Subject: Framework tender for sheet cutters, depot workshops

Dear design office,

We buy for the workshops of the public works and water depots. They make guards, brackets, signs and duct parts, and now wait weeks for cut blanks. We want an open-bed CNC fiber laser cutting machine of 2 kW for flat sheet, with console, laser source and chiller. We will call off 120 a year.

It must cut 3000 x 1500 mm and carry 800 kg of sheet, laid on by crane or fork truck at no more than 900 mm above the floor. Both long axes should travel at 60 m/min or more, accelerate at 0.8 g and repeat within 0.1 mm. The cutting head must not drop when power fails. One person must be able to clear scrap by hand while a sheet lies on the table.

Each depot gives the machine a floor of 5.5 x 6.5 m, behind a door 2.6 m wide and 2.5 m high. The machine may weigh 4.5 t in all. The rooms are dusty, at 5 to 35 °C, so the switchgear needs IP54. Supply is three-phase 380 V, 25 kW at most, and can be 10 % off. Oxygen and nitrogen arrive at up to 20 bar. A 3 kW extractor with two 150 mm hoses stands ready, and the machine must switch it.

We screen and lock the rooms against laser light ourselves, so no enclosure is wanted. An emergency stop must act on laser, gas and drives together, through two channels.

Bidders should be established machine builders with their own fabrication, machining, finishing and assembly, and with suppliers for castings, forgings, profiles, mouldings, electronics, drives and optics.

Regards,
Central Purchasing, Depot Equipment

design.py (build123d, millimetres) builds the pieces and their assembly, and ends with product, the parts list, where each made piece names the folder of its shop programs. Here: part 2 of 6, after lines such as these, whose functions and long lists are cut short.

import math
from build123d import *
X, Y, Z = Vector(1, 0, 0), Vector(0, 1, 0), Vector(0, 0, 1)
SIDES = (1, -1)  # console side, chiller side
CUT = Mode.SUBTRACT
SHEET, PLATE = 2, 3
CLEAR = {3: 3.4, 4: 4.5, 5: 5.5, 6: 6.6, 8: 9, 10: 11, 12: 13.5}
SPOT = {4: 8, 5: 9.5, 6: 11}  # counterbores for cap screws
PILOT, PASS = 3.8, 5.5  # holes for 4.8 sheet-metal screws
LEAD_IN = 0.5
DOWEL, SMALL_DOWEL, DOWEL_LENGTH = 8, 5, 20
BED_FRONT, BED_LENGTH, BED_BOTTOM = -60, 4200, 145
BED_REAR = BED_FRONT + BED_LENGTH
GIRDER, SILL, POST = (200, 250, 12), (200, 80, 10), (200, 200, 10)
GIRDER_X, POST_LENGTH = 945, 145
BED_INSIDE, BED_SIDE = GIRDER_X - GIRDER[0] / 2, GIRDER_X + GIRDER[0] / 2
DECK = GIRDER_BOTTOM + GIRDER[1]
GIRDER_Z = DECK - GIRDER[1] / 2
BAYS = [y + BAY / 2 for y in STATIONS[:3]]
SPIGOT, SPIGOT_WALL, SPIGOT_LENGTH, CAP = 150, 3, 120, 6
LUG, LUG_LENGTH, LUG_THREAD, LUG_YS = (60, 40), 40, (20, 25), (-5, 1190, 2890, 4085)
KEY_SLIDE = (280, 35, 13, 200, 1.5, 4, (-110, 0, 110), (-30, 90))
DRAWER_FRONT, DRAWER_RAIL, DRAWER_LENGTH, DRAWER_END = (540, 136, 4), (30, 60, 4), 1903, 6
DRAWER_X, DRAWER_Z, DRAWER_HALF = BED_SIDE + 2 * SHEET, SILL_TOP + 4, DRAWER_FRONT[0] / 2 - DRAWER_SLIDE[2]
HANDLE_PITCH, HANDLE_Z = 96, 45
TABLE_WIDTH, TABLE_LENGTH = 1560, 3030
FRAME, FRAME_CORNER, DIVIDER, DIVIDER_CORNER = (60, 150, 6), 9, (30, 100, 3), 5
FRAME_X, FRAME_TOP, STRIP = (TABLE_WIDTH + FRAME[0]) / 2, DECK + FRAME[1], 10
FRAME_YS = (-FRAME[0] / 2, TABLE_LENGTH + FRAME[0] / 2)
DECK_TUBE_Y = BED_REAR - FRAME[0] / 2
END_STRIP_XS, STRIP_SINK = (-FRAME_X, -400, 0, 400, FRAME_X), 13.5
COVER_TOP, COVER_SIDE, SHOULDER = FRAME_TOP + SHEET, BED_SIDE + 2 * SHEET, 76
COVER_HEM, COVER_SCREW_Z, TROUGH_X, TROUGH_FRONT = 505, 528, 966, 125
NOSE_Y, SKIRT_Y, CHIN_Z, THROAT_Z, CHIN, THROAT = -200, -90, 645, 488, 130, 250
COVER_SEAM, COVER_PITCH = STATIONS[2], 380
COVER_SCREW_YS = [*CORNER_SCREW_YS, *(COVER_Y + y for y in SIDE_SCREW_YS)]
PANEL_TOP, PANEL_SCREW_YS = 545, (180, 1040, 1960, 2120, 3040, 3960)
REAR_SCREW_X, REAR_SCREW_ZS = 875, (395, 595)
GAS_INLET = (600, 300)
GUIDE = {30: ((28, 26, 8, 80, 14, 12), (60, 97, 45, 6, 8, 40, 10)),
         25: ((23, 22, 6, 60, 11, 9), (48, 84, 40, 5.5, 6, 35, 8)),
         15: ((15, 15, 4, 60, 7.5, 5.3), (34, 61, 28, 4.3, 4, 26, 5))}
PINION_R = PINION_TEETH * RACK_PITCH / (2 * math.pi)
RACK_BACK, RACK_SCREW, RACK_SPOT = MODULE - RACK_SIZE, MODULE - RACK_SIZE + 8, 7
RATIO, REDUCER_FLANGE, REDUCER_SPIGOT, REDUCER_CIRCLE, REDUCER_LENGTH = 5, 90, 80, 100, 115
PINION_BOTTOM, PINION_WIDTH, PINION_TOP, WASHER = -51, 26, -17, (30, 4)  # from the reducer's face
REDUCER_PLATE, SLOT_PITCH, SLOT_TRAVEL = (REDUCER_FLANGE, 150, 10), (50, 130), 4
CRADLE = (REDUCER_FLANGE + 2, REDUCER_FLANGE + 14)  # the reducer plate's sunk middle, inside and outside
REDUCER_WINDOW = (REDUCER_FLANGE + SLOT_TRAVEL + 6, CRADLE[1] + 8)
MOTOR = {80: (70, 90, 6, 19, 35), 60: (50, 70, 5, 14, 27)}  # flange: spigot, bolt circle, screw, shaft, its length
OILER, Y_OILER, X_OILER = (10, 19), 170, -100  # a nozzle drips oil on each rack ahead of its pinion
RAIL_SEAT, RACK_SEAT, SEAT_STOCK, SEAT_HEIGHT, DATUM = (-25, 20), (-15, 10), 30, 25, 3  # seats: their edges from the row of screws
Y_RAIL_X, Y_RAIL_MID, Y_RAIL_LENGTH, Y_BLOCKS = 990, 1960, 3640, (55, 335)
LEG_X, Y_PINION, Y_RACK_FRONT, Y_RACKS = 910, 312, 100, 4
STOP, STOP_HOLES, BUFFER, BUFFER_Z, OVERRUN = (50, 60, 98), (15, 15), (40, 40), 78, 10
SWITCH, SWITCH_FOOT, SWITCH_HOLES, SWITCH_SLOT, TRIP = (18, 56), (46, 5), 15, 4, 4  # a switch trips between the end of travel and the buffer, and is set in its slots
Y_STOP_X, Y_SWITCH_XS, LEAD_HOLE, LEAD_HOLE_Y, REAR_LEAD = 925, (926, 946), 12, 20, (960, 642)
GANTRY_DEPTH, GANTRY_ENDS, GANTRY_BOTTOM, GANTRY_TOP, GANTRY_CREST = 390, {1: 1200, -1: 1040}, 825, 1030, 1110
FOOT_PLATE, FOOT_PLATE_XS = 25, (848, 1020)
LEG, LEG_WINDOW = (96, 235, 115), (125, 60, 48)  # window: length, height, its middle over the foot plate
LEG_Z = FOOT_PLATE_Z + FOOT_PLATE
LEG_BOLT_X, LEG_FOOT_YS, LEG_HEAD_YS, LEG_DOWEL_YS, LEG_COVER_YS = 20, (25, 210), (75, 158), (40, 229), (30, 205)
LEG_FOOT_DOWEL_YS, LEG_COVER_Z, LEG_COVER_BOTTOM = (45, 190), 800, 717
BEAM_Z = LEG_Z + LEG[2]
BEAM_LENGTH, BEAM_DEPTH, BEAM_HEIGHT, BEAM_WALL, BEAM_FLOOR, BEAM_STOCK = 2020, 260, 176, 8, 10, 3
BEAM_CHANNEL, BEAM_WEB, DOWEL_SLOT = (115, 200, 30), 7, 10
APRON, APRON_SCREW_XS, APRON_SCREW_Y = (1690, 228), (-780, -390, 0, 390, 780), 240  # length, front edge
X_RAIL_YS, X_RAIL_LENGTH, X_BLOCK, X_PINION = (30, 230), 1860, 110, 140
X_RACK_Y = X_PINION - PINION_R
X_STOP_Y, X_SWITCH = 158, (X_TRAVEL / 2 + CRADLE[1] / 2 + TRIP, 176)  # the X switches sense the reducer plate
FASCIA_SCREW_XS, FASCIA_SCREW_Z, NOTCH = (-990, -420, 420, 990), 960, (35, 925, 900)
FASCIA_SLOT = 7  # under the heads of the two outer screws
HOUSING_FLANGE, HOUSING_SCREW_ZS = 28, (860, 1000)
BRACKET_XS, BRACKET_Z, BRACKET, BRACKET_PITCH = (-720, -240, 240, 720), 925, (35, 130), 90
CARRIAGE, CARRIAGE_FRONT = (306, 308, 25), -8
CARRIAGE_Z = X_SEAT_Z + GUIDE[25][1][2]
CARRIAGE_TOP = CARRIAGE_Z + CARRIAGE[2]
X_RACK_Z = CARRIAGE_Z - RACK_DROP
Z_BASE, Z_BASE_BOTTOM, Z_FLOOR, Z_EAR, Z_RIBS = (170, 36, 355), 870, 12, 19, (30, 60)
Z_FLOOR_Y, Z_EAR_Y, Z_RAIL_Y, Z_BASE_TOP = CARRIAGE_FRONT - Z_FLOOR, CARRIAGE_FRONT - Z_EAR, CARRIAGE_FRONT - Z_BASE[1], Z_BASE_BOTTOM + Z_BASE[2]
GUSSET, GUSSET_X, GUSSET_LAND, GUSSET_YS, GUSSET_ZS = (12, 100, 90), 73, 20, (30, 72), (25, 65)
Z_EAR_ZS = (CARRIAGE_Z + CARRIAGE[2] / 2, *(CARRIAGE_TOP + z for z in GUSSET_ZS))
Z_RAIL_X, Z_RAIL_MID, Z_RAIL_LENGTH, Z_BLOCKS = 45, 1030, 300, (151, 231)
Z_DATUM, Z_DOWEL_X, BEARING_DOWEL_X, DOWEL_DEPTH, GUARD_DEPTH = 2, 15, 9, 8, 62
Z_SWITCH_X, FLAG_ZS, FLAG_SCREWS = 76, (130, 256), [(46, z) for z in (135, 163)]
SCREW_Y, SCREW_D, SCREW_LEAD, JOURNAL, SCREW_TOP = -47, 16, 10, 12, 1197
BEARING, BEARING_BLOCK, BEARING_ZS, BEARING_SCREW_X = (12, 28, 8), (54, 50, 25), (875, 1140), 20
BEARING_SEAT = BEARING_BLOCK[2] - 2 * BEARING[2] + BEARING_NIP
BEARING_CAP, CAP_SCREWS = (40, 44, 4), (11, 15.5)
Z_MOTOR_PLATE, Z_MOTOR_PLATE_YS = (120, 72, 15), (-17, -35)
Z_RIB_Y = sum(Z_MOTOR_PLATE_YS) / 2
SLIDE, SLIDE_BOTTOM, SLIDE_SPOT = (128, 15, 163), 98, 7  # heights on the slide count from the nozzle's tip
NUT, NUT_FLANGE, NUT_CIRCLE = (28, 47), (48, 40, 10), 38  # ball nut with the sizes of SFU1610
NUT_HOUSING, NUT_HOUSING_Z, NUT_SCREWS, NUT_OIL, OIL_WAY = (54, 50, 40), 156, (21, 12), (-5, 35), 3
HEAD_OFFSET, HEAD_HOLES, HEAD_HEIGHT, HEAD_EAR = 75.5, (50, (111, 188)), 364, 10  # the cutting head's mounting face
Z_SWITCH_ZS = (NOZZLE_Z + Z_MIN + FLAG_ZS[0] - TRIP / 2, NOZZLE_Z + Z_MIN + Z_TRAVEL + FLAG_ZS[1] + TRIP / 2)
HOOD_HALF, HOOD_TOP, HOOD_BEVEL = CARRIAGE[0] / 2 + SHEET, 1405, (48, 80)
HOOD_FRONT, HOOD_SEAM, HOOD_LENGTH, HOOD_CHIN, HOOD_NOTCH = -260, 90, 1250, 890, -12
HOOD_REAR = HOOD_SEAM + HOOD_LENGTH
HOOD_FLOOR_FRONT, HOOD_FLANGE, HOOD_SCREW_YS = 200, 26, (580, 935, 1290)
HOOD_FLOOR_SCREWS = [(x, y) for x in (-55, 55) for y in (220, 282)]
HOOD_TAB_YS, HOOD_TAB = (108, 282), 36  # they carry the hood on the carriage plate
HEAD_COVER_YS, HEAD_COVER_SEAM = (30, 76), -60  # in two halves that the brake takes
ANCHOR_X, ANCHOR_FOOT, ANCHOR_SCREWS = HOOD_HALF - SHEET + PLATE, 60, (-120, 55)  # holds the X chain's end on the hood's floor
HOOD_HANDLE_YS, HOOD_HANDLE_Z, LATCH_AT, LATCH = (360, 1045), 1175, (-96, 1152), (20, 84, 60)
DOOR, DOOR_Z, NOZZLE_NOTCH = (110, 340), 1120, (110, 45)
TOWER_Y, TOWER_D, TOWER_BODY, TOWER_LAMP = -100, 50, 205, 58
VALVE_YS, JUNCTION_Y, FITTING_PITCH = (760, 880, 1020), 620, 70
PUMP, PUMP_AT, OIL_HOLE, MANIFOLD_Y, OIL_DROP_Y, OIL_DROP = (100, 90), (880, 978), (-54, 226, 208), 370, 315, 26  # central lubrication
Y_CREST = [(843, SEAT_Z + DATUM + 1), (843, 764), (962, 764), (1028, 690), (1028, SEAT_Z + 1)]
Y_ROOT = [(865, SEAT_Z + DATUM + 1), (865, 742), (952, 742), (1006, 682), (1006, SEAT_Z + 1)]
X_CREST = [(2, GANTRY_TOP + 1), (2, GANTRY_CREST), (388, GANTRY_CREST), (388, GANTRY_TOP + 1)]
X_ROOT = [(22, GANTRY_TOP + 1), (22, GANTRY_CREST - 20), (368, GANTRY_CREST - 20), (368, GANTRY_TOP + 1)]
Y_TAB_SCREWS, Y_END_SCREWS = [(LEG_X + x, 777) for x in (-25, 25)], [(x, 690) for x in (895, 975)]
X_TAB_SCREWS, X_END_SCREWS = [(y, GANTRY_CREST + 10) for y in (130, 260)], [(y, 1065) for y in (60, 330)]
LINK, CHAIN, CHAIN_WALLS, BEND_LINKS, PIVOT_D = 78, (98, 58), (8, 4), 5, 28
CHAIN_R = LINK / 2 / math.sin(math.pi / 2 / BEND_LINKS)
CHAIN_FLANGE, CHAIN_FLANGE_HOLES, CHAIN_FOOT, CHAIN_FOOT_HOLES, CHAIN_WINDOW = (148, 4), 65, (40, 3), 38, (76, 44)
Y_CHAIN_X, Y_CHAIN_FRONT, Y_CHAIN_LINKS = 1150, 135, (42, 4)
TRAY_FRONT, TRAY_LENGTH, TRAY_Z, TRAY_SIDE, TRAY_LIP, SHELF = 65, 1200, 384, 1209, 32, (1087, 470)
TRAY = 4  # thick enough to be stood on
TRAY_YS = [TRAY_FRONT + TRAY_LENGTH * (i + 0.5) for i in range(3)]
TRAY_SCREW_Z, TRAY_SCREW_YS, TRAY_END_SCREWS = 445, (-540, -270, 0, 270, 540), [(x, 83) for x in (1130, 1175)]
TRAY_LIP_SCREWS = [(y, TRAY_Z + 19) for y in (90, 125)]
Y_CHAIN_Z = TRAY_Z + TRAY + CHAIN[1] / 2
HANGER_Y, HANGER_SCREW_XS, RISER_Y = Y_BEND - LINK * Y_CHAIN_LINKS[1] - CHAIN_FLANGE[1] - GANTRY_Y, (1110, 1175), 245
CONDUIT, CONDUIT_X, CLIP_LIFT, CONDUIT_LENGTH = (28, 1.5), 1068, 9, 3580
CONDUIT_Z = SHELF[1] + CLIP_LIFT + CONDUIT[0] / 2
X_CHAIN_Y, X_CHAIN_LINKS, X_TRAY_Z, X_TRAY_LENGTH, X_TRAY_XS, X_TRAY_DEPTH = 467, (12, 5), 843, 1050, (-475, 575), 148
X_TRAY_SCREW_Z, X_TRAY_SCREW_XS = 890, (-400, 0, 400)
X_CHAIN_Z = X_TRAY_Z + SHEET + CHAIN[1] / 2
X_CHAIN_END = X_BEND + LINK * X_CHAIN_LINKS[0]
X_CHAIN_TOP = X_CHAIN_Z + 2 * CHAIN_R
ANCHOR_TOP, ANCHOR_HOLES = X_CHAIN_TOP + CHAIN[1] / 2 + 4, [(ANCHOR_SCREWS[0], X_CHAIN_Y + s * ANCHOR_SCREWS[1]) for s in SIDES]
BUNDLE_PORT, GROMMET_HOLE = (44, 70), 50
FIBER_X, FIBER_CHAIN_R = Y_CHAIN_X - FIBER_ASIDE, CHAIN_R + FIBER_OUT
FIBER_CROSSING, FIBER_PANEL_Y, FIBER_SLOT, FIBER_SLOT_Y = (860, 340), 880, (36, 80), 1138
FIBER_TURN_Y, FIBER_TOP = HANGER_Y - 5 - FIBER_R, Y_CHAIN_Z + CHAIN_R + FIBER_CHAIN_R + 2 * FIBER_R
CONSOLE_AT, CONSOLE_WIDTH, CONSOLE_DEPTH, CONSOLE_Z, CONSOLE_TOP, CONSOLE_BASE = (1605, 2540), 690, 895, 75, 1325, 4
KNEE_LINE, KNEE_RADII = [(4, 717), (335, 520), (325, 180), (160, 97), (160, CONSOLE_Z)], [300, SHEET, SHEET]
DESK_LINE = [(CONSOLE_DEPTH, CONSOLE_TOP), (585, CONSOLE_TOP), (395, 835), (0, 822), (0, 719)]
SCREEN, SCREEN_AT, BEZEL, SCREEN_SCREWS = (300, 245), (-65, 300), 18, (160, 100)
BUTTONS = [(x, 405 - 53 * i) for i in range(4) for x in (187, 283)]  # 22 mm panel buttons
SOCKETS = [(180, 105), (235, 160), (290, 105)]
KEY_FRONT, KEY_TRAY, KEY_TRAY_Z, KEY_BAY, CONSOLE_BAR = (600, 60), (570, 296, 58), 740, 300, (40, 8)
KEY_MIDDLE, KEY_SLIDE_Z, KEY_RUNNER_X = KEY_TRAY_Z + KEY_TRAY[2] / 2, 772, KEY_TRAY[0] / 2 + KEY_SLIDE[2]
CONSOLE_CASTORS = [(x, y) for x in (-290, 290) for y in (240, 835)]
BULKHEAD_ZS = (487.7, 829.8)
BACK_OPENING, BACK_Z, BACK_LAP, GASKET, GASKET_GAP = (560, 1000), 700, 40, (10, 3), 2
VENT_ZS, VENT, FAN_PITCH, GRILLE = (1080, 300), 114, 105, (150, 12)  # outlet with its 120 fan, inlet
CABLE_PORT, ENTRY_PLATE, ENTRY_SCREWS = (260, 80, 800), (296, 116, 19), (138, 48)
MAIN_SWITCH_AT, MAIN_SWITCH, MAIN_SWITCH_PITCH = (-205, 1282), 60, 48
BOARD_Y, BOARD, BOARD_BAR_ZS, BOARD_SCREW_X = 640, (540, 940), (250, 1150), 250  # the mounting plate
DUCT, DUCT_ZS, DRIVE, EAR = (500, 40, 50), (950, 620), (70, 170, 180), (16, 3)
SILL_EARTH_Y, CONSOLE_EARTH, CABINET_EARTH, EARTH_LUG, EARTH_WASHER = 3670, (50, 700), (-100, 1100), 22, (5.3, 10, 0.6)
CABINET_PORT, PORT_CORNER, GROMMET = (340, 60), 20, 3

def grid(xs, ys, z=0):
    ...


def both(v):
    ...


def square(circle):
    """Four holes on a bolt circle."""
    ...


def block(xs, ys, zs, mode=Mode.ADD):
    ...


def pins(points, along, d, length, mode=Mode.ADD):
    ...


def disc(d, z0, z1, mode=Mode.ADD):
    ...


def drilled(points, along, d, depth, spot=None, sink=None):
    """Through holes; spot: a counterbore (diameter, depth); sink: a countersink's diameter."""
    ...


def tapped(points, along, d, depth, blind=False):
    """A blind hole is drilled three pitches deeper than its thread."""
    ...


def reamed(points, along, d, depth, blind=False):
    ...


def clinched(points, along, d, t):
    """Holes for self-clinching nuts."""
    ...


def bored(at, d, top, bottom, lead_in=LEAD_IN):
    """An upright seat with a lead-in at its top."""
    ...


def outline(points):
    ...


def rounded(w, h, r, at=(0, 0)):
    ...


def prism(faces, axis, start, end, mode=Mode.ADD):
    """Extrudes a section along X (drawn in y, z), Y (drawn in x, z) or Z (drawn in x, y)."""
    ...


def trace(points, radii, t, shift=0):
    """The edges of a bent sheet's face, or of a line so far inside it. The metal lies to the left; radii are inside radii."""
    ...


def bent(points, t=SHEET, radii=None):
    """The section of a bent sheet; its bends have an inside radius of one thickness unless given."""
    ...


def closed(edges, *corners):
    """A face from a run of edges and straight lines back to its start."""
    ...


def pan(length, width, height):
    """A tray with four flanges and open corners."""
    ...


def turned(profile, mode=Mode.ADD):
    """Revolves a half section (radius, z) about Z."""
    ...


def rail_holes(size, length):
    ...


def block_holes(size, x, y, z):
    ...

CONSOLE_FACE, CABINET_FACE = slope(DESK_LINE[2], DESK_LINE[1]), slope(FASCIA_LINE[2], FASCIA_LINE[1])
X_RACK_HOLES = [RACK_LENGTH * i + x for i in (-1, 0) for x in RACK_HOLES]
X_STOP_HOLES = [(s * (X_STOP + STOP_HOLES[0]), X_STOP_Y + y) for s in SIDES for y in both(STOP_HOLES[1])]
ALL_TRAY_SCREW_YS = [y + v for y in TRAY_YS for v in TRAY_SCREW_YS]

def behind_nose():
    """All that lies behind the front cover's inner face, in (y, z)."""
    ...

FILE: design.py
def lower_panel(front, right):
    """Flat, about x = 0."""
    y0, y1 = (NOSE_Y, COVER_SEAM - 0.5) if front else (COVER_SEAM + 0.5, BED_REAR + CAP)
    prism(Pos(0.5, 0) * behind_nose(), "X", *both(SHEET / 2))
    block(both(SHEET), (y0, y1), (BED_BOTTOM, PANEL_TOP), Mode.INTERSECT)
    sill = BED_BOTTOM + SILL[1] / 2
    screws = [(y, COVER_SCREW_Z) for y in COVER_SCREW_YS] + [(y, sill) for y in PANEL_SCREW_YS] + [(y, TRAY_SCREW_Z) for y in ALL_TRAY_SCREW_YS if right]
    pins([(-SHEET, y, z) for y, z in screws], X, CLEAR[6], 2 * SHEET, CUT)
    prism([rounded(LUG[0] + 14, LUG[1] + 14, 8, (y, sill)) for y in LUG_YS], "X", *both(SHEET), CUT)
    if right:
        prism([rounded(DRAWER_FRONT[0] + 6, DRAWER_FRONT[1] + 6, 2, (y, DRAWER_Z + DRAWER_FRONT[1] / 2)) for y in BAYS], "X", *both(SHEET), CUT)
        pins([(-SHEET, LEAD_HOLE_Y, CONDUIT_Z)], X, LEAD_HOLE, 2 * SHEET, CUT)
        pins([(-SHEET, FIBER_PANEL_Y, FIBER_CROSSING[1])], X, GROMMET_HOLE, 2 * SHEET, CUT)


def make_right_front_panel():
    with BuildPart() as part:
        lower_panel(True, True)
    return part.part


def make_right_rear_panel():
    with BuildPart() as part:
        lower_panel(False, True)
    return part.part


def make_left_front_panel():
    with BuildPart() as part:
        lower_panel(True, False)
    return part.part


def make_left_rear_panel():
    with BuildPart() as part:
        lower_panel(False, False)
    return part.part


def make_end_panel():
    """Closes the rear of the bed"""
    half = COVER_SIDE - SHEET - 0.5
    with BuildPart() as part:
        prism(closed(trace([(half, BED_BOTTOM), (half, FRAME_TOP - 0.5), (-half, FRAME_TOP - 0.5), (-half, BED_BOTTOM)], [SHOULDER - SHEET] * 2, 0)), "Y", 0, SHEET)
        pins([(x, 0, GIRDER_Z) for x in both(GIRDER_X)], Y, SPIGOT + 14, SHEET, CUT)
        pins([(x, 0, z) for x in both(REAR_SCREW_X) for z in REAR_SCREW_ZS], Y, CLEAR[6], SHEET, CUT)
        pins([(s * x, 0, z) for s in SIDES for x, z in Y_END_SCREWS], Y, 14, SHEET, CUT)
        pins([(REAR_LEAD[0], 0, REAR_LEAD[1])], Y, LEAD_HOLE + 8, SHEET, CUT)
        pins([(GAS_INLET[0] + x, 0, GAS_INLET[1]) for x in both(FITTING_PITCH / 2)], Y, PILOT, SHEET, CUT)
    return part.part


def make_rear_deck():
    with BuildPart() as part:
        block(both(TABLE_WIDTH / 2 + FRAME[0]), (TABLE_LENGTH + 2, BED_REAR + CAP + SHEET), (0, SHEET))
        pins(grid(END_STRIP_XS, FRAME_YS[1:]) + grid(END_STRIP_XS[1:-1], [DECK_TUBE_Y]), Z, CLEAR[6], SHEET, CUT)
    return part.part


def make_chain_tray():
    """The chain lies in it, the fixed cables beside the chain, and the conduit on its shelf."""
    wall = BED_SIDE + SHEET
    with BuildPart() as part:
        prism(bent([SHELF, (wall, SHELF[1]), (wall, TRAY_Z), (TRAY_SIDE, TRAY_Z), (TRAY_SIDE, TRAY_Z + TRAY_LIP)], TRAY), "Y", *both(TRAY_LENGTH / 2))
        pins([(wall, y, TRAY_SCREW_Z) for y in TRAY_SCREW_YS], X, CLEAR[6], TRAY, CUT)
        anchors = [(Y_CHAIN_X + x, Y_CHAIN_FRONT - CHAIN_FOOT[0] / 2) for x in both(CHAIN_FOOT_HOLES)] + TRAY_END_SCREWS
        tapped([(x, y - TRAY_YS[0], TRAY_Z + TRAY) for x, y in anchors], -Z, 5, TRAY)
        tapped([(CONDUIT_X, 0, SHELF[1])], -Z, 5, TRAY)
        drilled([(TRAY_SIDE, y - TRAY_YS[0], z) for y, z in TRAY_LIP_SCREWS], -X, PASS, TRAY)
        prism(rounded(*FIBER_SLOT, FIBER_SLOT[0] / 2, (FIBER_X, FIBER_SLOT_Y - TRAY_YS[0])), "Z", TRAY_Z, TRAY_Z + TRAY, CUT)
    return part.part


def make_tray_end():
    """Its foot is screwed under the tray, its cheek behind the lip."""
    front, bottom, top, side = TRAY_FRONT - 2 * SHEET, TRAY_Z - SHEET, TRAY_Z + 70, TRAY_SIDE - TRAY
    with BuildPart() as part:
        prism(bent([(front + 60, top), (front, top), (front, bottom), (front + 36, bottom)]), "X", COVER_SIDE + 3, side - 3 * SHEET)
        prism(bent([(COVER_SIDE + 3, front), (side, front), (side, front + 75)]), "Z", TRAY_Z + 2 * TRAY + 1, top - 3 * SHEET)
        pins([(x, y, bottom) for x, y in TRAY_END_SCREWS], Z, PASS, SHEET, CUT)
        pins([(side, y, z) for y, z in TRAY_LIP_SCREWS], -X, PILOT, SHEET, CUT)
    return part.part


def make_conduit():
    with BuildPart() as part:
        pins([(0, -CONDUIT_LENGTH / 2, 0)], Y, CONDUIT[0], CONDUIT_LENGTH)
        pins([(0, -CONDUIT_LENGTH / 2, 0)], Y, CONDUIT[0] - 2 * CONDUIT[1], CONDUIT_LENGTH, CUT)
    return part.part


def make_stop_block():
    """Its face at x = 0 looks toward -x; the screws stand close behind it, far from the edge that it would tip over."""
    length, w, h = STOP
    with BuildPart() as part:
        block((0, length), both(w / 2), (0, h))
        drilled(grid(STOP_HOLES[:1], both(STOP_HOLES[1]), h), -Z, CLEAR[10], h)
        tapped([(0, 0, BUFFER_Z)], X, 8, 13, blind=True)
    return part.part


def band(crest, root, near, far):
    """The part of a bellows' section between two depths of its fold, 0 at the crest and 1 at the root."""
    line = lambda f: [Vector(a) + (Vector(b) - Vector(a)) * f for a, b in zip(crest, root)]
    return line(near) + line(far)[::-1]


def make_y_leg_frame():
    with BuildPart() as part:
        prism(outline(band(Y_CREST, Y_ROOT, 0, 1)), "Y", *both(SHEET / 2))
        block((LEG_X - 40, LEG_X + 40), both(SHEET / 2), (Y_CREST[1][1], Y_TAB_SCREWS[0][1] + 10))
        pins([(x, -SHEET, z) for x, z in Y_TAB_SCREWS], Y, PASS, 2 * SHEET, CUT)
    return part.part


def make_y_end_frame():
    with BuildPart() as part:
        prism(outline([(Y_CREST[0][0], DECK + 1), *Y_CREST[1:-1], (Y_CREST[-1][0], DECK + 1)]), "Y", *both(SHEET / 2))
        pins([(REAR_LEAD[0], -SHEET, REAR_LEAD[1])], Y, LEAD_HOLE + 2, 2 * SHEET, CUT)
        pins([(x, -SHEET, z) for x, z in Y_END_SCREWS], Y, PILOT, 2 * SHEET, CUT)
    return part.part


def make_x_hood_frame():
    with BuildPart() as part:
        prism(outline(band(X_CREST, X_ROOT, 0, 1)), "X", *both(SHEET / 2))
        block(both(SHEET / 2), (X_TAB_SCREWS[0][0] - 15, X_TAB_SCREWS[1][0] + 15), (GANTRY_CREST, GANTRY_CREST + 20))
        pins([(-SHEET, y, z) for y, z in X_TAB_SCREWS], X, PASS, 2 * SHEET, CUT)
    return part.part


def make_x_end_frame():
    with BuildPart() as part:
        prism(outline(X_CREST), "X", *both(SHEET / 2))
        pins([(-SHEET, y, z) for y, z in X_END_SCREWS], X, PILOT, 2 * SHEET, CUT)
    return part.part


# ======================================================================== Gantry
MESH_SCREWS = [(u, v) for u in both(SLOT_PITCH[0] / 2) for v in both(SLOT_PITCH[1] / 2)]
MESH_SLOTS = [(CLEAR[6] + SLOT_TRAVEL, CLEAR[6], CLEAR[6] / 2, at) for at in MESH_SCREWS]  # the reducer plate shifts in them to set the mesh
FOOT_PLATE_OUTLINE = (FOOT_PLATE_XS[1] - FOOT_PLATE_XS[0], GANTRY_DEPTH, 3, (sum(FOOT_PLATE_XS) / 2 - LEG_X, GANTRY_DEPTH / 2))
FOOT_PLATE_WINDOWS = [(*REDUCER_WINDOW, 6, (0, Y_PINION))]
CARRIAGE_OUTLINE = (*CARRIAGE[:2], 3, (0, CARRIAGE_FRONT + CARRIAGE[1] / 2))
CARRIAGE_WINDOWS = [(*REDUCER_WINDOW[::-1], 6, (0, X_PINION))]
Y_BLOCK_HOLES = [p for y in Y_BLOCKS for p in block_holes(30, Y_RAIL_X - LEG_X, y, FOOT_PLATE)]
X_BLOCK_HOLES = [p for x in both(X_BLOCK) for y in X_RAIL_YS for p in block_holes(25, x, y, CARRIAGE[2])]


def make_foot_plate():
    """All its features run through, so that it serves the other side upside down."""
    with BuildPart() as part:
        prism(rounded(*FOOT_PLATE_OUTLINE), "Z", 0, FOOT_PLATE)
        prism([rounded(*w) for w in FOOT_PLATE_WINDOWS], "Z", 0, FOOT_PLATE, CUT)
        drilled(Y_BLOCK_HOLES, -Z, CLEAR[8], FOOT_PLATE)
        drilled(grid(both(LEG_BOLT_X), LEG_FOOT_YS, FOOT_PLATE), -Z, CLEAR[10], FOOT_PLATE)
        drilled(grid(OIL_HOLE[:1], OIL_HOLE[1:], FOOT_PLATE), -Z, 10, FOOT_PLATE)
        tapped([(u, Y_PINION + v, FOOT_PLATE) for u, v in MESH_SCREWS] + [(-PINION_R, Y_OILER, FOOT_PLATE)], -Z, 6, FOOT_PLATE)
        reamed(grid([0], LEG_FOOT_DOWEL_YS, FOOT_PLATE), -Z, DOWEL, FOOT_PLATE)
    return part.part


LEG_OUTLINE = (LEG[1], LEG[2], 0, (LEG[1] / 2, LEG[2] / 2))
LEG_OPENING = (*LEG_WINDOW[:2], 15, (LEG[1] / 2, LEG_WINDOW[2]))


def make_leg():
    with BuildPart() as part:
        prism(rounded(*LEG_OUTLINE), "X", *both(LEG[0] / 2))
        prism(rounded(*LEG_OPENING), "X", *both(LEG[0] / 2), CUT)
        tapped(grid(both(LEG_BOLT_X), LEG_FOOT_YS), Z, 10, 23, blind=True)
        tapped(grid(both(LEG_BOLT_X), LEG_HEAD_YS, LEG[2]), -Z, 10, 23, blind=True)
        reamed(grid([0], LEG_FOOT_DOWEL_YS), Z, DOWEL, DOWEL_LENGTH / 2, blind=True)
        reamed(grid([0], LEG_DOWEL_YS, LEG[2]), -Z, DOWEL, DOWEL_LENGTH / 2, blind=True)
        for side in SIDES:
            tapped([(side * LEG[0] / 2, y, LEG_COVER_Z - LEG_Z) for y in LEG_COVER_YS], -side * X, 5, 14, blind=True)
        tapped([(x - LEG_X, 0, z - LEG_Z) for x, z in Y_TAB_SCREWS], Y, 5, 14, blind=True)
    return part.part


REDUCER_PLATE_OUTLINE = (*REDUCER_PLATE[:2], 0, (0, 0))


def make_reducer_plate():
    """Its ears lie on top of the foot plate or carriage, so that motor, reducer and pinion lift out after four screws.
    Its floor at z = 0 takes the reducer's spigot of 80 and its four M6 on a circle of 100."""
    (w, length, t), (inside, outside) = REDUCER_PLATE, CRADLE
    with BuildPart() as part:
        prism(rounded(*REDUCER_PLATE_OUTLINE), "Z", FOOT_PLATE, FOOT_PLATE + t)
        block(both(w / 2), both(outside / 2), (-t, FOOT_PLATE))
        block(both(w / 2), both(inside / 2), (0, FOOT_PLATE + t), CUT)
        bored((0, 0), REDUCER_SPIGOT, 0, -t)
        prism([rounded(*slot) for slot in MESH_SLOTS], "Z", FOOT_PLATE, FOOT_PLATE + t, CUT)
        drilled(grid(square(REDUCER_CIRCLE), square(REDUCER_CIRCLE), -t), Z, CLEAR[6], t, sink=STRIP_SINK)
    return part.part


def make_pinion_washer():
    d, t = WASHER
    with BuildPart() as part:
        turned([(CLEAR[8] / 2, 0), (d / 2, 0), (d / 2, t - LEAD_IN), (d / 2 - LEAD_IN, t), (CLEAR[8] / 2, t)])
    return part.part


BEAM_RACK_SEAT = X_RACK_Z - BEAM_Z
BEAM_LAND = BEAM_HEIGHT + DATUM
BEAM_DATUMS = (X_RAIL_YS[0] + GUIDE[25][0][0] / 2, X_RACK_Y + RACK_BACK, X_RAIL_YS[1] - GUIDE[25][0][0] / 2)  # shoulders of front rail, rack and rear rail
BEAM_DOWEL_SLOTS = [(DOWEL_SLOT, DOWEL, DOWEL / 2, (-LEG_X, y)) for y in LEG_DOWEL_YS]  # they square the left leg, and leave the gauge to its rail
BEAM_CELLS = [(BEAM_WALL, BEAM_CHANNEL[0] - BEAM_WEB, BEAM_HEIGHT - 20), (*BEAM_CHANNEL[:2], BEAM_HEIGHT - BEAM_CHANNEL[2] - 12),
              (BEAM_CHANNEL[1] + BEAM_WEB, BEAM_DEPTH - BEAM_WALL, BEAM_HEIGHT - 20)]  # from, to, ceiling


def beam_section(extruded=False):
    """Outline and cells. As extruded, it is flat on top and has stock underneath; the underside and the three seats are milled."""
    (front, rear, depth), (front_rail, rack, rear_rail) = BEAM_CHANNEL, BEAM_DATUMS
    channel = [(rear, BEAM_LAND), (rear, BEAM_HEIGHT - depth), (front, BEAM_HEIGHT - depth)]
    rim = [(0, 0), (BEAM_DEPTH, 0), (BEAM_DEPTH, BEAM_HEIGHT), (rear_rail, BEAM_HEIGHT), (rear_rail, BEAM_LAND), *channel,
           (front, BEAM_RACK_SEAT), (rack, BEAM_RACK_SEAT), (rack, BEAM_LAND), (front_rail, BEAM_LAND), (front_rail, BEAM_HEIGHT), (0, BEAM_HEIGHT)]
    if extruded:
        rim = [(0, -BEAM_STOCK), (BEAM_DEPTH, -BEAM_STOCK), (BEAM_DEPTH, BEAM_LAND), *channel, (front, BEAM_LAND), (0, BEAM_LAND)]
    c = 3
    cells = [[(a + c, BEAM_FLOOR), (b - c, BEAM_FLOOR), (b, BEAM_FLOOR + c), (b, top - c), (b - c, top), (a + c, top), (a, top - c), (a, BEAM_FLOOR + c)] for a, b, top in BEAM_CELLS]
    return rim, cells


def make_beam():
    rim, cells = beam_section()
    floor = BEAM_HEIGHT - BEAM_CHANNEL[2]
    bolts = [s * LEG_X + x for s in SIDES for x in both(LEG_BOLT_X)]
    with BuildPart() as part:
        prism(outline(rim), "X", *both(BEAM_LENGTH / 2))
        prism([outline(c) for c in cells], "X", *both(BEAM_LENGTH / 2), CUT)
        tapped(grid(rail_holes(25, X_RAIL_LENGTH), X_RAIL_YS, BEAM_HEIGHT), -Z, 6, 15, blind=True)
        tapped(grid(X_RACK_HOLES, [X_RACK_Y + RACK_SCREW], BEAM_RACK_SEAT), -Z, 6, 17)
        drilled(grid(bolts, LEG_HEAD_YS), Z, CLEAR[10], BEAM_FLOOR)
        reamed(grid([LEG_X], LEG_DOWEL_YS), Z, DOWEL, BEAM_FLOOR)
        prism([rounded(*slot) for slot in BEAM_DOWEL_SLOTS], "Z", 0, BEAM_FLOOR, CUT)
        tapped(grid(APRON_SCREW_XS, [APRON_SCREW_Y]), Z, 5, BEAM_FLOOR)
        drilled(grid(bolts, LEG_HEAD_YS[:1], BEAM_LAND), -Z, 20, BEAM_LAND - BEAM_CELLS[0][2])  # ways for the driver
        drilled(grid(bolts, LEG_HEAD_YS[1:], floor), -Z, 20, 12)
        tapped([(x, y, floor) for x, y in X_STOP_HOLES], -Z, 10, 12)
        tapped([(s * X_SWITCH[0] + x, X_SWITCH[1], floor) for s in SIDES for x in both(SWITCH_HOLES)], -Z, 4, 12)
        tapped([(x, 0, FASCIA_SCREW_Z - BEAM_Z) for x in FASCIA_SCREW_XS], Y, 5, BEAM_WALL)
        tapped([(x - 20, BEAM_DEPTH, BRACKET_Z - BEAM_Z + z) for x in BRACKET_XS for z in both(BRACKET_PITCH / 2)], -Y, 5, BEAM_WALL)
    return part.part


def make_apron():
    """Shuts the gantry underneath between beam and back plate, against sparks and fume"""
    with BuildPart() as part:
        block(both(APRON[0] / 2), (APRON[1], GANTRY_DEPTH - 0.5), (-SHEET, 0))
        pins(grid(APRON_SCREW_XS, [APRON_SCREW_Y]), -Z, CLEAR[5], SHEET, CUT)
    return part.part


def make_beam_bracket():
    """A Z that carries the back plate; its web lets the left motor's cables through."""
    flange, height = BRACKET
    reach = GANTRY_DEPTH - BEAM_DEPTH
    with BuildPart() as part:
        prism(bent([(-flange, 0), (0, 0), (0, reach - PLATE), (flange, reach - PLATE)], PLATE), "Z", *both(height / 2))
        pins([(-20, 0, z) for z in both(BRACKET_PITCH / 2)], Y, CLEAR[5], PLATE, CUT)
        pins([(-PLATE, reach - GROMMET_HOLE, 0)], X, GROMMET_HOLE, PLATE, CUT)
        clinched([(20, reach, z) for z in (0, BRACKET_PITCH / 2)], -Y, 5, PLATE)
    return part.part


def housing_screws(y):
    return [(s * (GANTRY_ENDS[s] - 16), y, z) for s in SIDES for z in HOUSING_SCREW_ZS]


def make_fascia():
    leg, (notch, inner_top, outer_top) = LEG[0] / 2 + SHEET, NOTCH
    with BuildPart() as part:
        block((-GANTRY_ENDS[-1], GANTRY_ENDS[1]), (-SHEET, 0), (GANTRY_BOTTOM, GANTRY_TOP))
        for side in SIDES:
            block((side * LEG_X - leg, side * LEG_X + leg), (-SHEET, 0), (LEG_COVER_BOTTOM, GANTRY_BOTTOM))
        notches = [(s * (LEG_X - leg - notch / 2), inner_top) for s in SIDES] + [(LEG_X + leg + notch / 2, outer_top)]
        prism([rounded(notch, 2 * (top - GANTRY_BOTTOM), 8, (x, GANTRY_BOTTOM)) for x, top in notches], "Y", -SHEET, 0, CUT)
        screws = [(x, 0, FASCIA_SCREW_Z) for x in FASCIA_SCREW_XS[1:-1]] + [(s * x, 0, z) for s in SIDES for x, z in Y_TAB_SCREWS] + housing_screws(0)
        pins(screws, -Y, PASS, SHEET, CUT)
        prism([rounded(FASCIA_SLOT, PASS, PASS / 2, (x, FASCIA_SCREW_Z)) for x in (FASCIA_SCREW_XS[0], FASCIA_SCREW_XS[-1])], "Y", -SHEET, 0, CUT)
    return part.part

def make_back_plate():
    with BuildPart() as part:
        block((-GANTRY_ENDS[-1], GANTRY_ENDS[1]), (0, SHEET), (GANTRY_BOTTOM, GANTRY_TOP))
        pins(housing_screws(0) + [(x + 20, 0, BRACKET_Z + z) for x in BRACKET_XS for z in (0, BRACKET_PITCH / 2)], Y, PASS, SHEET, CUT)
        pins([(x + u, 0, X_TRAY_SCREW_Z) for x in X_TRAY_XS for u in X_TRAY_SCREW_XS], Y, PILOT, SHEET, CUT)
        prism(rounded(*BUNDLE_PORT, PORT_CORNER, (Y_CHAIN_X, X_CHAIN_Z)), "Y", 0, SHEET, CUT)
        pins([(FIBER_X - 5, 0, FIBER_TOP)], Y, GROMMET_HOLE, SHEET, CUT)
        pins([(PUMP_AT[0] + x, 0, PUMP_AT[1]) for x in both(FITTING_PITCH / 2)], Y, PILOT, SHEET, CUT)
        pins([(PUMP_AT[0] + 12, 0, PUMP_AT[1] + 25)], Y, 20, SHEET, CUT)
    return part.part


def end_housing(end):
    """Hangs on the leg's outer side, and closes the beam's end at x = end."""
    leg, bend = LEG_X + LEG[0] / 2 + SHEET, 2 * SHEET
    line = [(leg + SHEET, LEG_COVER_Z - 12), (leg + SHEET, GANTRY_BOTTOM), (end, GANTRY_BOTTOM), (end, GANTRY_CREST)]
    prism(bent(line), "Y", bend, GANTRY_DEPTH - bend)
    flanges = [(end - HOUSING_FLANGE, 0), (end, 0), (end, GANTRY_DEPTH), (end - HOUSING_FLANGE, GANTRY_DEPTH)]
    prism(bent(flanges), "Z", GANTRY_BOTTOM + 12, GANTRY_TOP - 5)
    pins([(leg, y, LEG_COVER_Z) for y in LEG_COVER_YS], X, CLEAR[5], SHEET, CUT)
    pins([(end - 16, 0, z) for z in HOUSING_SCREW_ZS], Y, PILOT, GANTRY_DEPTH, CUT)
    pins([(end, y, z) for y, z in X_END_SCREWS], -X, PASS, SHEET, CUT)


def make_right_housing():
    with BuildPart() as part:
        end_housing(GANTRY_ENDS[1])
        prism(rounded(*BUNDLE_PORT, PORT_CORNER, (Y_CHAIN_X, RISER_Y)), "Z", GANTRY_BOTTOM, GANTRY_BOTTOM + SHEET, CUT)
        pins([(FIBER_X, FIBER_TURN_Y, GANTRY_BOTTOM)], Z, GROMMET_HOLE, SHEET, CUT)
        pins(grid(HANGER_SCREW_XS, [HANGER_Y + 25], GANTRY_BOTTOM), Z, PILOT, SHEET, CUT)
    return part.part


def make_left_housing():
    with BuildPart() as right_handed:
        end_housing(GANTRY_ENDS[-1])
    with BuildPart() as part:
        mirror(right_handed.part, Plane.YZ)
    return part.part


def make_right_leg_cover():
    half = LEG[0] / 2 + SHEET
    with BuildPart() as part:
        prism(bent([(half, 0), (half, GANTRY_DEPTH + SHEET), (0.5, GANTRY_DEPTH + SHEET)]), "Z", LEG_COVER_BOTTOM, GANTRY_BOTTOM - 0.5)
        pins([(half, y, LEG_COVER_Z) for y in LEG_COVER_YS], -X, CLEAR[5], SHEET, CUT)
        pins([(Y_TAB_SCREWS[1][0] - LEG_X, GANTRY_DEPTH, Y_TAB_SCREWS[1][1])], Y, PILOT, SHEET, CUT)
    return part.part


def make_left_leg_cover():
    with BuildPart() as part:
        mirror(make_right_leg_cover(), Plane.YZ)
    return part.part


def make_chain_hanger():
    """Takes the Y chain's moving end."""
    top = GANTRY_BOTTOM - Y_CHAIN_Z - 2 * CHAIN_R
    with BuildPart() as part:
        prism(bent([(0, -CHAIN[1] / 2 - 8), (0, top - PLATE), (40, top - PLATE)], PLATE), "X", *both(CHAIN_FLANGE[0] / 2))
        prism(rounded(*CHAIN_WINDOW, 5), "Y", -PLATE, 0, CUT)
        clinched(grid(both(CHAIN_FLANGE_HOLES), [0]), -Y, 5, PLATE)
        pins(grid([x - Y_CHAIN_X for x in HANGER_SCREW_XS], [25], top), -Z, PASS, PLATE, CUT)
    return part.part


def make_cross_tray():
    """Carries the X chain behind the back plate"""
    with BuildPart() as part:
        prism(bent([(0, 60), (0, 0), (X_TRAY_DEPTH, 0), (X_TRAY_DEPTH, TRAY_LIP - SHEET)]), "X", *both(X_TRAY_LENGTH / 2))
        pins([(x, 0, X_TRAY_SCREW_Z - X_TRAY_Z) for x in X_TRAY_SCREW_XS], Y, PASS, SHEET, CUT)
        ys = [X_CHAIN_Y - GANTRY_DEPTH - SHEET + y for y in both(CHAIN_FOOT_HOLES)]
        pins(grid([X_CHAIN_END + CHAIN_FOOT[0] / 2 - X_TRAY_XS[1]], ys), Z, PILOT, SHEET, CUT)
    return part.part


# ======================================================================== Carriage and Z unit
def make_carriage_plate():
    w, _, t = CARRIAGE
    with BuildPart() as part:
        prism(rounded(*CARRIAGE_OUTLINE), "Z", 0, t)
        prism([rounded(*window) for window in CARRIAGE_WINDOWS], "Z", 0, t, CUT)
        drilled(X_BLOCK_HOLES, -Z, CLEAR[6], t, spot=(SPOT[6], 6.5))
        drilled(grid(both(GUSSET_X), GUSSET_YS), Z, CLEAR[6], t, spot=(SPOT[6], 7))
        tapped([(x, y, t) for x, y in HOOD_FLOOR_SCREWS], -Z, 6, 14, blind=True)
        tapped([(v, X_PINION + u, t) for u, v in MESH_SCREWS] + [(X_OILER, X_RACK_Y, t)], -Z, 6, t)
        reamed([(x, CARRIAGE_FRONT, t / 2) for x in both(Z_DOWEL_X)], Y, SMALL_DOWEL, DOWEL_DEPTH, blind=True)
        tapped([(x, CARRIAGE_FRONT, t / 2) for x in both(GUSSET_X)], Y, 6, 15, blind=True)
        for side in SIDES:
            tapped([(side * w / 2, y, t / 2) for y in HEAD_COVER_YS + HOOD_TAB_YS], -side * X, 5, 12, blind=True)
    return part.part


GUSSET_OUTLINE = [(0, 0), (GUSSET[1], 0), (GUSSET[1], GUSSET_LAND + 10), (GUSSET_LAND + 10, GUSSET[2]), (0, GUSSET[2])]


def make_gusset():
    with BuildPart() as part:
        prism(outline(GUSSET_OUTLINE), "X", *both(GUSSET[0] / 2))
        tapped([(0, 0, z) for z in GUSSET_ZS], Y, 6, 15, blind=True)
        tapped(grid([0], [y - CARRIAGE_FRONT for y in GUSSET_YS]), Z, 6, 14, blind=True)
    return part.part


Z_BASE_OUTLINE = (Z_BASE[0], Z_BASE[2], 0, (0, Z_BASE[2] / 2))
Z_RAIL_DATUM = Z_RAIL_X - GUIDE[15][0][0] / 2
Z_DOWELS = [(x, z + BEARING_BLOCK[2] / 2) for z in BEARING_ZS for x in both(BEARING_DOWEL_X)] + [(x, Z_EAR_ZS[0]) for x in both(Z_DOWEL_X)]  # bearing blocks, carriage


def make_z_base():
    """Its back at y = 0, its foot at z = 0; two ribs lift the rails clear of the ball nut, and each has a shoulder for its rail."""
    w, t, h = Z_BASE
    up = lambda z: z - Z_BASE_BOTTOM
    with BuildPart() as part:
        prism(rounded(*Z_BASE_OUTLINE), "Y", -Z_FLOOR, 0)
        for side in SIDES:
            block([side * x for x in Z_RIBS], (-t, 0), (0, h))
            block((side * Z_RIBS[0], side * Z_RAIL_DATUM), (-t - Z_DATUM, -t), (0, h))
            block((side * Z_RIBS[1], side * w / 2), (-Z_EAR, 0), (0, h))
        tapped([(x, -t, up(Z_RAIL_MID) + z) for x in both(Z_RAIL_X) for z in rail_holes(15, Z_RAIL_LENGTH)], Y, 4, 12, blind=True)
        drilled([(x, -Z_EAR, up(z)) for x in both(GUSSET_X) for z in Z_EAR_ZS], Y, CLEAR[6], Z_EAR)
        tapped([(x, -Z_FLOOR, up(z) + BEARING_BLOCK[2] / 2) for x in both(BEARING_SCREW_X) for z in BEARING_ZS], Y, 5, Z_FLOOR)
        tapped([(Z_SWITCH_X, -Z_EAR, up(z) + v) for z in Z_SWITCH_ZS for v in both(SWITCH_HOLES)], Y, 4, 13, blind=True)
        tapped(grid(both(Z_RAIL_X), [y - CARRIAGE_FRONT for y in Z_MOTOR_PLATE_YS], h), -Z, 6, 17, blind=True)
        reamed([(x, -Z_FLOOR, up(z)) for x, z in Z_DOWELS], Y, SMALL_DOWEL, Z_FLOOR)
        reamed(grid(both(Z_RAIL_X), [Z_RIB_Y - CARRIAGE_FRONT], h), -Z, SMALL_DOWEL, DOWEL_DEPTH, blind=True)
        tapped(grid(both(Z_RAIL_X), [Z_RIB_Y - CARRIAGE_FRONT]), Z, 5, 12, blind=True)
    return part.part


def make_spatter_guard():
    """Under the Z base: it screens rails, screw and foot bearing from the cut."""
    with BuildPart() as part:
        prism(rounded(Z_BASE[0], GUARD_DEPTH, 3, (0, CARRIAGE_FRONT - GUARD_DEPTH / 2)), "Z", -SHEET, 0)
        pins(grid(both(Z_RAIL_X), [Z_RIB_Y]), -Z, CLEAR[5], SHEET, CUT)
    return part.part


BEARING_BLOCK_OUTLINE = (*BEARING_BLOCK[:2], 2, (0, Z_FLOOR_Y - SCREW_Y - BEARING_BLOCK[1] / 2))
BEARING_THROAT = 23


def make_bearing_block():
    """About the screw's axis. Its seat takes two 7001 at the top of the screw, one 6001 at its foot."""
    _, depth, h = BEARING_BLOCK
    with BuildPart() as part:
        prism(rounded(*BEARING_BLOCK_OUTLINE), "Z", 0, h)
        bored((0, 0), BEARING[1], h, BEARING_SEAT)
        drilled([(0, 0, h)], -Z, BEARING_THROAT, h)
        tapped(grid(both(CAP_SCREWS[0]), both(CAP_SCREWS[1]), h), -Z, 4, 10, blind=True)
        drilled([(x, Z_FLOOR_Y - SCREW_Y - depth, h / 2) for x in both(BEARING_SCREW_X)], Y, CLEAR[5], depth, spot=(SPOT[5], 10))
        reamed([(x, Z_FLOOR_Y - SCREW_Y, h / 2) for x in both(BEARING_DOWEL_X)], -Y, SMALL_DOWEL, DOWEL_DEPTH, blind=True)
    return part.part


def make_bearing_cap():
    w, length, t = BEARING_CAP
    with BuildPart() as part:
        prism(rounded(w, length, 5), "Z", 0, t)
        disc(BEARING_THROAT, 0, t, CUT)
        pins(grid(both(CAP_SCREWS[0]), both(CAP_SCREWS[1])), Z, CLEAR[4], t, CUT)
    return part.part


Z_MOTOR_PLATE_OUTLINE = (*Z_MOTOR_PLATE[:2], 4, (0, CARRIAGE_FRONT - SCREW_Y - Z_MOTOR_PLATE[1] / 2))


def make_z_motor_plate():
    """Takes a servo flange of 60: spigot 50, four M5 on a circle of 70."""
    t, (spigot, circle, screw, _, _) = Z_MOTOR_PLATE[2], MOTOR[60]
    with BuildPart() as part:
        prism(rounded(*Z_MOTOR_PLATE_OUTLINE), "Z", 0, t)
        bored((0, 0), spigot, t, 0)
        tapped(grid(square(circle), square(circle), t), -Z, screw, t)
        drilled(grid(both(Z_RAIL_X), [y - SCREW_Y for y in Z_MOTOR_PLATE_YS], t), -Z, CLEAR[6], t)
        reamed(grid(both(Z_RAIL_X), [Z_RIB_Y - SCREW_Y], t), -Z, SMALL_DOWEL, t)
    return part.part


NUT_HOUSING_OUTLINE = (*NUT_HOUSING[:2], 2, (0, 0))


def make_nut_housing():
    w, depth, h = NUT_HOUSING
    with BuildPart() as part:
        prism(rounded(*NUT_HOUSING_OUTLINE), "Z", 0, h)
        bored((0, 0), NUT[0], h, 0)
        tapped(grid(square(NUT_CIRCLE), square(NUT_CIRCLE), h), -Z, 5, 12, blind=True)
        tapped([(x, -depth / 2, h / 2 + z) for x in both(NUT_SCREWS[0]) for z in both(NUT_SCREWS[1])], Y, 5, 12, blind=True)
        drilled([(-w / 2, *NUT_OIL)], X, OIL_WAY, w / 2 - 10)  # oil way to the nut
    return part.part


SLIDE_OUTLINE = (SLIDE[0], SLIDE[2], 3, (0, SLIDE_BOTTOM + SLIDE[2] / 2))
SLIDE_BLOCK_HOLES = [(x, -SLIDE[1], z) for side in SIDES for at in Z_BLOCKS for x, z, _ in block_holes(15, side * Z_RAIL_X, at, 0)]
SLIDE_NUT_HOLES = [(x, -SLIDE[1], NUT_HOUSING_Z + NUT_HOUSING[2] / 2 + z) for x in both(NUT_SCREWS[0]) for z in both(NUT_SCREWS[1])]
SLIDE_HEAD_HOLES = [(x, -SLIDE[1], z) for x in both(HEAD_HOLES[0]) for z in HEAD_HOLES[1]]


def make_z_slide():
    """Its back at y = 0; heights count from the nozzle's tip."""
    t = SLIDE[1]
    with BuildPart() as part:
        prism(rounded(*SLIDE_OUTLINE), "Y", -t, 0)
        drilled(SLIDE_BLOCK_HOLES, Y, CLEAR[4], t, spot=(SPOT[4], SLIDE_SPOT))
        drilled(SLIDE_NUT_HOLES, Y, CLEAR[5], t, spot=(SPOT[5], 5.5))
        tapped(SLIDE_HEAD_HOLES, Y, 6, t)
        tapped([(x, -t, z) for x, z in FLAG_SCREWS], Y, 4, 9, blind=True)
    return part.part


def make_switch_flag():
    """Lies on the slide between the head's ears; each end of its blade trips one Z switch."""
    (x, low), (_, high), edge = *FLAG_SCREWS, SLIDE[0] / 2
    with BuildPart() as part:
        block((edge, Z_BASE[0] / 2), (-PLATE, 0), FLAG_ZS)
        block((x - 6, edge), (-PLATE, 0), (low - 8, high + 8))
        pins([(x, 0, z) for x, z in FLAG_SCREWS], -Y, CLEAR[4], PLATE, CUT)
    return part.part


# ======================================================================== Hood; x and y from the carriage
def hood_line(bottom):
    """Up the right side, over the top and down the left."""
    right = [(HOOD_HALF, bottom), (HOOD_HALF, HOOD_TOP - HOOD_BEVEL[1]), (HOOD_HALF - HOOD_BEVEL[0], HOOD_TOP)]
    return right + [(-x, z) for x, z in right[::-1]]


def make_hood():
    """It lifts off by its handles; the notch for the chain anchor is open below, so that no line is disturbed."""
    front, rear = HOOD_TAB_YS
    with BuildPart() as part:
        prism(bent(hood_line(CARRIAGE_Z)), "Y", HOOD_SEAM, HOOD_REAR)
        for gap in ((front + HOOD_TAB / 2, rear - HOOD_TAB / 2), (rear + HOOD_TAB / 2, HOOD_REAR)):
            block(both(HOOD_HALF), gap, (CARRIAGE_Z, CARRIAGE_TOP), CUT)
        pins([(-HOOD_HALF, y, CARRIAGE_Z + CARRIAGE[2] / 2) for y in HOOD_TAB_YS], X, CLEAR[5], 2 * HOOD_HALF, CUT)
        pins([(-HOOD_HALF, y, CARRIAGE_TOP + 16) for y in HOOD_SCREW_YS], X, PASS, 2 * HOOD_HALF, CUT)
        pins([(-HOOD_HALF, y, z) for y, z in X_TAB_SCREWS], X, PILOT, 2 * HOOD_HALF, CUT)
        pins([(HOOD_HALF, y + v, HOOD_HANDLE_Z) for y in HOOD_HANDLE_YS for v in both(HANDLE_PITCH / 2)], -X, CLEAR[4], SHEET, CUT)
        prism(rounded(CHAIN_FLANGE[0] + 4, 2 * (ANCHOR_TOP + 2 - CARRIAGE_TOP), 2, (X_CHAIN_Y, CARRIAGE_TOP)), "X", -HOOD_HALF, SHEET - HOOD_HALF, CUT)
    return part.part


def make_chain_anchor():
    """Takes the X chain's moving end."""
    bottom = CARRIAGE_TOP - PLATE
    with BuildPart() as part:
        prism(bent([(-ANCHOR_X, ANCHOR_TOP), (-ANCHOR_X, bottom), (ANCHOR_FOOT - ANCHOR_X, bottom)], PLATE), "Y", *(X_CHAIN_Y + y for y in both(CHAIN_FLANGE[0] / 2)))
        prism(rounded(*CHAIN_WINDOW, 5, (X_CHAIN_Y, X_CHAIN_TOP)), "X", -ANCHOR_X, PLATE - ANCHOR_X, CUT)
        clinched([(-ANCHOR_X, X_CHAIN_Y + y, X_CHAIN_TOP) for y in both(CHAIN_FLANGE_HOLES)], X, 5, PLATE)
        pins([(x, y, bottom) for x, y in ANCHOR_HOLES], Z, CLEAR[5], PLATE, CUT)
    return part.part


def make_hood_end():
    with BuildPart() as part:
        prism(closed(trace(hood_line(CARRIAGE_TOP), [SHEET] * 4, SHEET, SHEET)), "Y", -SHEET, 0)
    return part.part


def make_hood_floor():
    half, z = HOOD_HALF - SHEET, HOOD_FLANGE
    with BuildPart() as part:
        prism(bent([(-half, z), (-half, 0), (half, 0), (half, z)]), "Y", HOOD_FLOOR_FRONT, HOOD_REAR - 8)
        pins([(x, y, 0) for x, y in HOOD_FLOOR_SCREWS], Z, CLEAR[6], SHEET, CUT)
        clinched([(-half, y, 16) for y in HOOD_SCREW_YS], X, 5, 2 * half)
        clinched(grid(both(FITTING_PITCH / 2), [JUNCTION_Y, *VALVE_YS, MANIFOLD_Y]), Z, 5, SHEET)
        clinched([(x, y, 0) for x, y in ANCHOR_HOLES], Z, 5, SHEET)
        pins([(0, OIL_DROP_Y, 0)], Z, OIL_DROP, SHEET, CUT)
    return part.part


def head_cover_half(line, side):
    prism(bent(line), "Y", HOOD_FRONT, HOOD_SEAM - 1)
    block(both(HOOD_HALF), (HOOD_NOTCH, HOOD_SEAM), (HOOD_CHIN, CARRIAGE_Z), CUT)
    pins([(side * HOOD_HALF, y, CARRIAGE_Z + CARRIAGE[2] / 2) for y in HEAD_COVER_YS], -side * X, CLEAR[5], SHEET, CUT)
    pins([(side * HOOD_HALF, LATCH_AT[0], LATCH_AT[1] + z) for z in both(LATCH[2] / 2)], -side * X, PILOT, SHEET, CUT)


def make_right_head_cover():
    with BuildPart() as part:
        head_cover_half(hood_line(HOOD_CHIN)[:3] + [(HEAD_COVER_SEAM, HOOD_TOP)], 1)
        pins([(0, TOWER_Y, HOOD_TOP)], -Z, CLEAR[12], SHEET, CUT)
    return part.part


def make_left_head_cover():
    with BuildPart() as part:
        head_cover_half([(HEAD_COVER_SEAM, HOOD_TOP)] + hood_line(HOOD_CHIN)[3:], -1)
    return part.part


DOOR_SCREWS = [(0, DOOR_Z + z) for z in both(DOOR[1] / 2 - 10)]


def make_head_front():
    with BuildPart() as part:
        prism(closed(trace(hood_line(HOOD_CHIN), [SHEET] * 4, SHEET, SHEET)), "Y", 0, SHEET)
        prism(rounded(NOZZLE_NOTCH[0], 2 * NOZZLE_NOTCH[1], 15, (0, HOOD_CHIN)), "Y", 0, SHEET, CUT)
        prism(rounded(DOOR[0] - 20, DOOR[1] - 44, 8, (0, DOOR_Z)), "Y", 0, SHEET, CUT)
        clinched([(x, 0, z) for x, z in DOOR_SCREWS], Y, 5, SHEET)
    return part.part


def make_lens_door():
    """Gives access to the head's window drawer."""
    with BuildPart() as part:
        prism(rounded(*DOOR, 8), "Y", -SHEET, 0)
        pins([(x, 0, z - DOOR_Z) for x, z in DOOR_SCREWS], -Y, PASS, SHEET, CUT)
    return part.part


# ======================================================================== Console
CONSOLE_INSIDE = CONSOLE_WIDTH / 2 - SHEET
BACK_SCREW_X, BACK_SCREW_Z = ((v + BACK_LAP) / 2 for v in BACK_OPENING)
BACK_SCREWS = [(BACK_SCREW_X * i, BACK_Z + BACK_SCREW_Z * k / 2) for i in (-1, 0, 1) for k in range(-2, 3) if i or abs(k) == 2]


def on_face(face, points, out=0):
    return [face.from_local_coords((x, y, out)) for x, y in points]


def about(at, half):
    return [(at[0] + x, at[1] + y) for x in both(half[0]) for y in both(half[1])]


def make_console_side():
    desk, knee = trace(DESK_LINE, [SHEET] * 3, SHEET), trace(KNEE_LINE, KNEE_RADII, SHEET)
    with BuildPart() as part:
        prism(closed([*desk, Edge.make_line(DESK_LINE[-1], KNEE_LINE[0]), *knee], (CONSOLE_DEPTH, CONSOLE_Z)), "X", *both(SHEET / 2))
    return part.part


def make_console_desk():
    """Top, screen face, desk and desk front in one."""
    with BuildPart() as part:
        prism(bent(DESK_LINE), "X", *both(CONSOLE_INSIDE))
        extrude(CONSOLE_FACE * rounded(*SCREEN, 3, SCREEN_AT), amount=SHEET, dir=-CONSOLE_FACE.z_dir, mode=CUT)
        pins(on_face(CONSOLE_FACE, BUTTONS + SOCKETS), -CONSOLE_FACE.z_dir, 22.3, SHEET, CUT)
        pins(on_face(CONSOLE_FACE, about(SCREEN_AT, SCREEN_SCREWS)), -CONSOLE_FACE.z_dir, CLEAR[4], SHEET, CUT)
        prism(rounded(KEY_FRONT[0] + 3, KEY_FRONT[1] + 3, 1, (0, KEY_MIDDLE)), "Y", 0, SHEET, CUT)
    return part.part


def make_console_knee():
    with BuildPart() as part:
        prism(bent(KNEE_LINE, radii=KNEE_RADII), "X", *both(CONSOLE_INSIDE))
    return part.part


def make_console_base():
    with BuildPart() as part:
        block(both(CONSOLE_INSIDE), (KNEE_LINE[-1][0] + SHEET, CONSOLE_DEPTH - SHEET), (0, CONSOLE_BASE))
        pins([(x, y, 0) for x, y in CONSOLE_CASTORS], Z, CLEAR[12], CONSOLE_BASE, CUT)
        prism(rounded(*CABLE_PORT[:2], PORT_CORNER, (0, CABLE_PORT[2])), "Z", 0, CONSOLE_BASE, CUT)
        clinched([(x, y, 0) for x, y in [CONSOLE_EARTH, *about((0, CABLE_PORT[2]), ENTRY_SCREWS)]], Z, 5, CONSOLE_BASE)
    return part.part


def make_console_frame():
    with BuildPart() as part:
        block(both(CONSOLE_INSIDE), (-SHEET, 0), (CONSOLE_Z, CONSOLE_TOP - SHEET))
        prism(rounded(*BACK_OPENING, 10, (0, BACK_Z)), "Y", -SHEET, 0, CUT)
        clinched([(x, 0, z) for x, z in BACK_SCREWS], -Y, 5, SHEET)
        pins([(MAIN_SWITCH_AT[0], 0, MAIN_SWITCH_AT[1])], -Y, 12, SHEET, CUT)
        pins([(x, 0, z) for x, z in about(MAIN_SWITCH_AT, [MAIN_SWITCH_PITCH / 2] * 2)], -Y, CLEAR[4], SHEET, CUT)
    return part.part


def make_console_back():
    """Air comes in low and leaves by the fan, each through a filter"""
    outlet, inlet = (about((0, z), [FAN_PITCH / 2] * 2) for z in VENT_ZS)
    with BuildPart() as part:
        prism(rounded(BACK_OPENING[0] + 2 * BACK_LAP, BACK_OPENING[1] + 2 * BACK_LAP, 10, (0, BACK_Z)), "Y", 0, SHEET)
        pins([(x, 0, z) for x, z in BACK_SCREWS], Y, PASS, SHEET, CUT)
        pins([(0, 0, z) for z in VENT_ZS], Y, VENT, SHEET, CUT)
        pins([(x, 0, z) for x, z in outlet], Y, CLEAR[4], SHEET, CUT)
        clinched([(x, 0, z) for x, z in inlet], Y, 4, SHEET)
    return part.part


def make_console_bulkhead():
    """Shuts the keyboard tray's bay off from the switchgear"""
    with BuildPart() as part:
        block(both(CONSOLE_INSIDE), (0, SHEET), BULKHEAD_ZS)
    return part.part


def make_console_bar():
    """Two carry the mounting plate."""
    h, t = CONSOLE_BAR
    with BuildPart() as part:
        block(both(CONSOLE_INSIDE), (-t, 0), both(h / 2))
        tapped(grid(both(BOARD_SCREW_X), [0]), -Y, 6, t)
    return part.part


def make_tray_runner():
    """Its face at x = 0 carries a slide"""
    h, t = CONSOLE_BAR
    with BuildPart() as part:
        block((0, t), both((KEY_BAY - SHEET) / 2), both(h / 2))
        tapped(grid([0], KEY_SLIDE[6]), X, KEY_SLIDE[5], t)
    return part.part


def make_keyboard_tray():
    w, length, h = KEY_TRAY
    with BuildPart() as part:
        pan(*KEY_TRAY)
        pins([(x, -length / 2, h / 2) for x in both(HANDLE_PITCH / 2)], Y, CLEAR[4], SHEET, CUT)
        pins([(-w / 2, (KEY_BAY - length - SHEET) / 2 - u, KEY_SLIDE_Z - KEY_TRAY_Z) for u in KEY_SLIDE[7]], X, CLEAR[KEY_SLIDE[5]], w, CUT)
    return part.part


def make_tray_front():
    """The handle's screws hold it on the tray; it hides the slides."""
    with BuildPart() as part:
        prism(rounded(*KEY_FRONT, 1), "Y", 0, SHEET)
        pins(grid(both(HANDLE_PITCH / 2), [0]), Y, CLEAR[4], SHEET, CUT)
    return part.part


def ears(at, size):
    """The two screws of a unit on the mounting plate, on its long axis."""
    reach = max(size[:2]) / 2 + EAR[0] / 2
    return [(at[0] + v, at[1]) if size[0] > size[1] else (at[0], at[1] + v) for v in both(reach)]
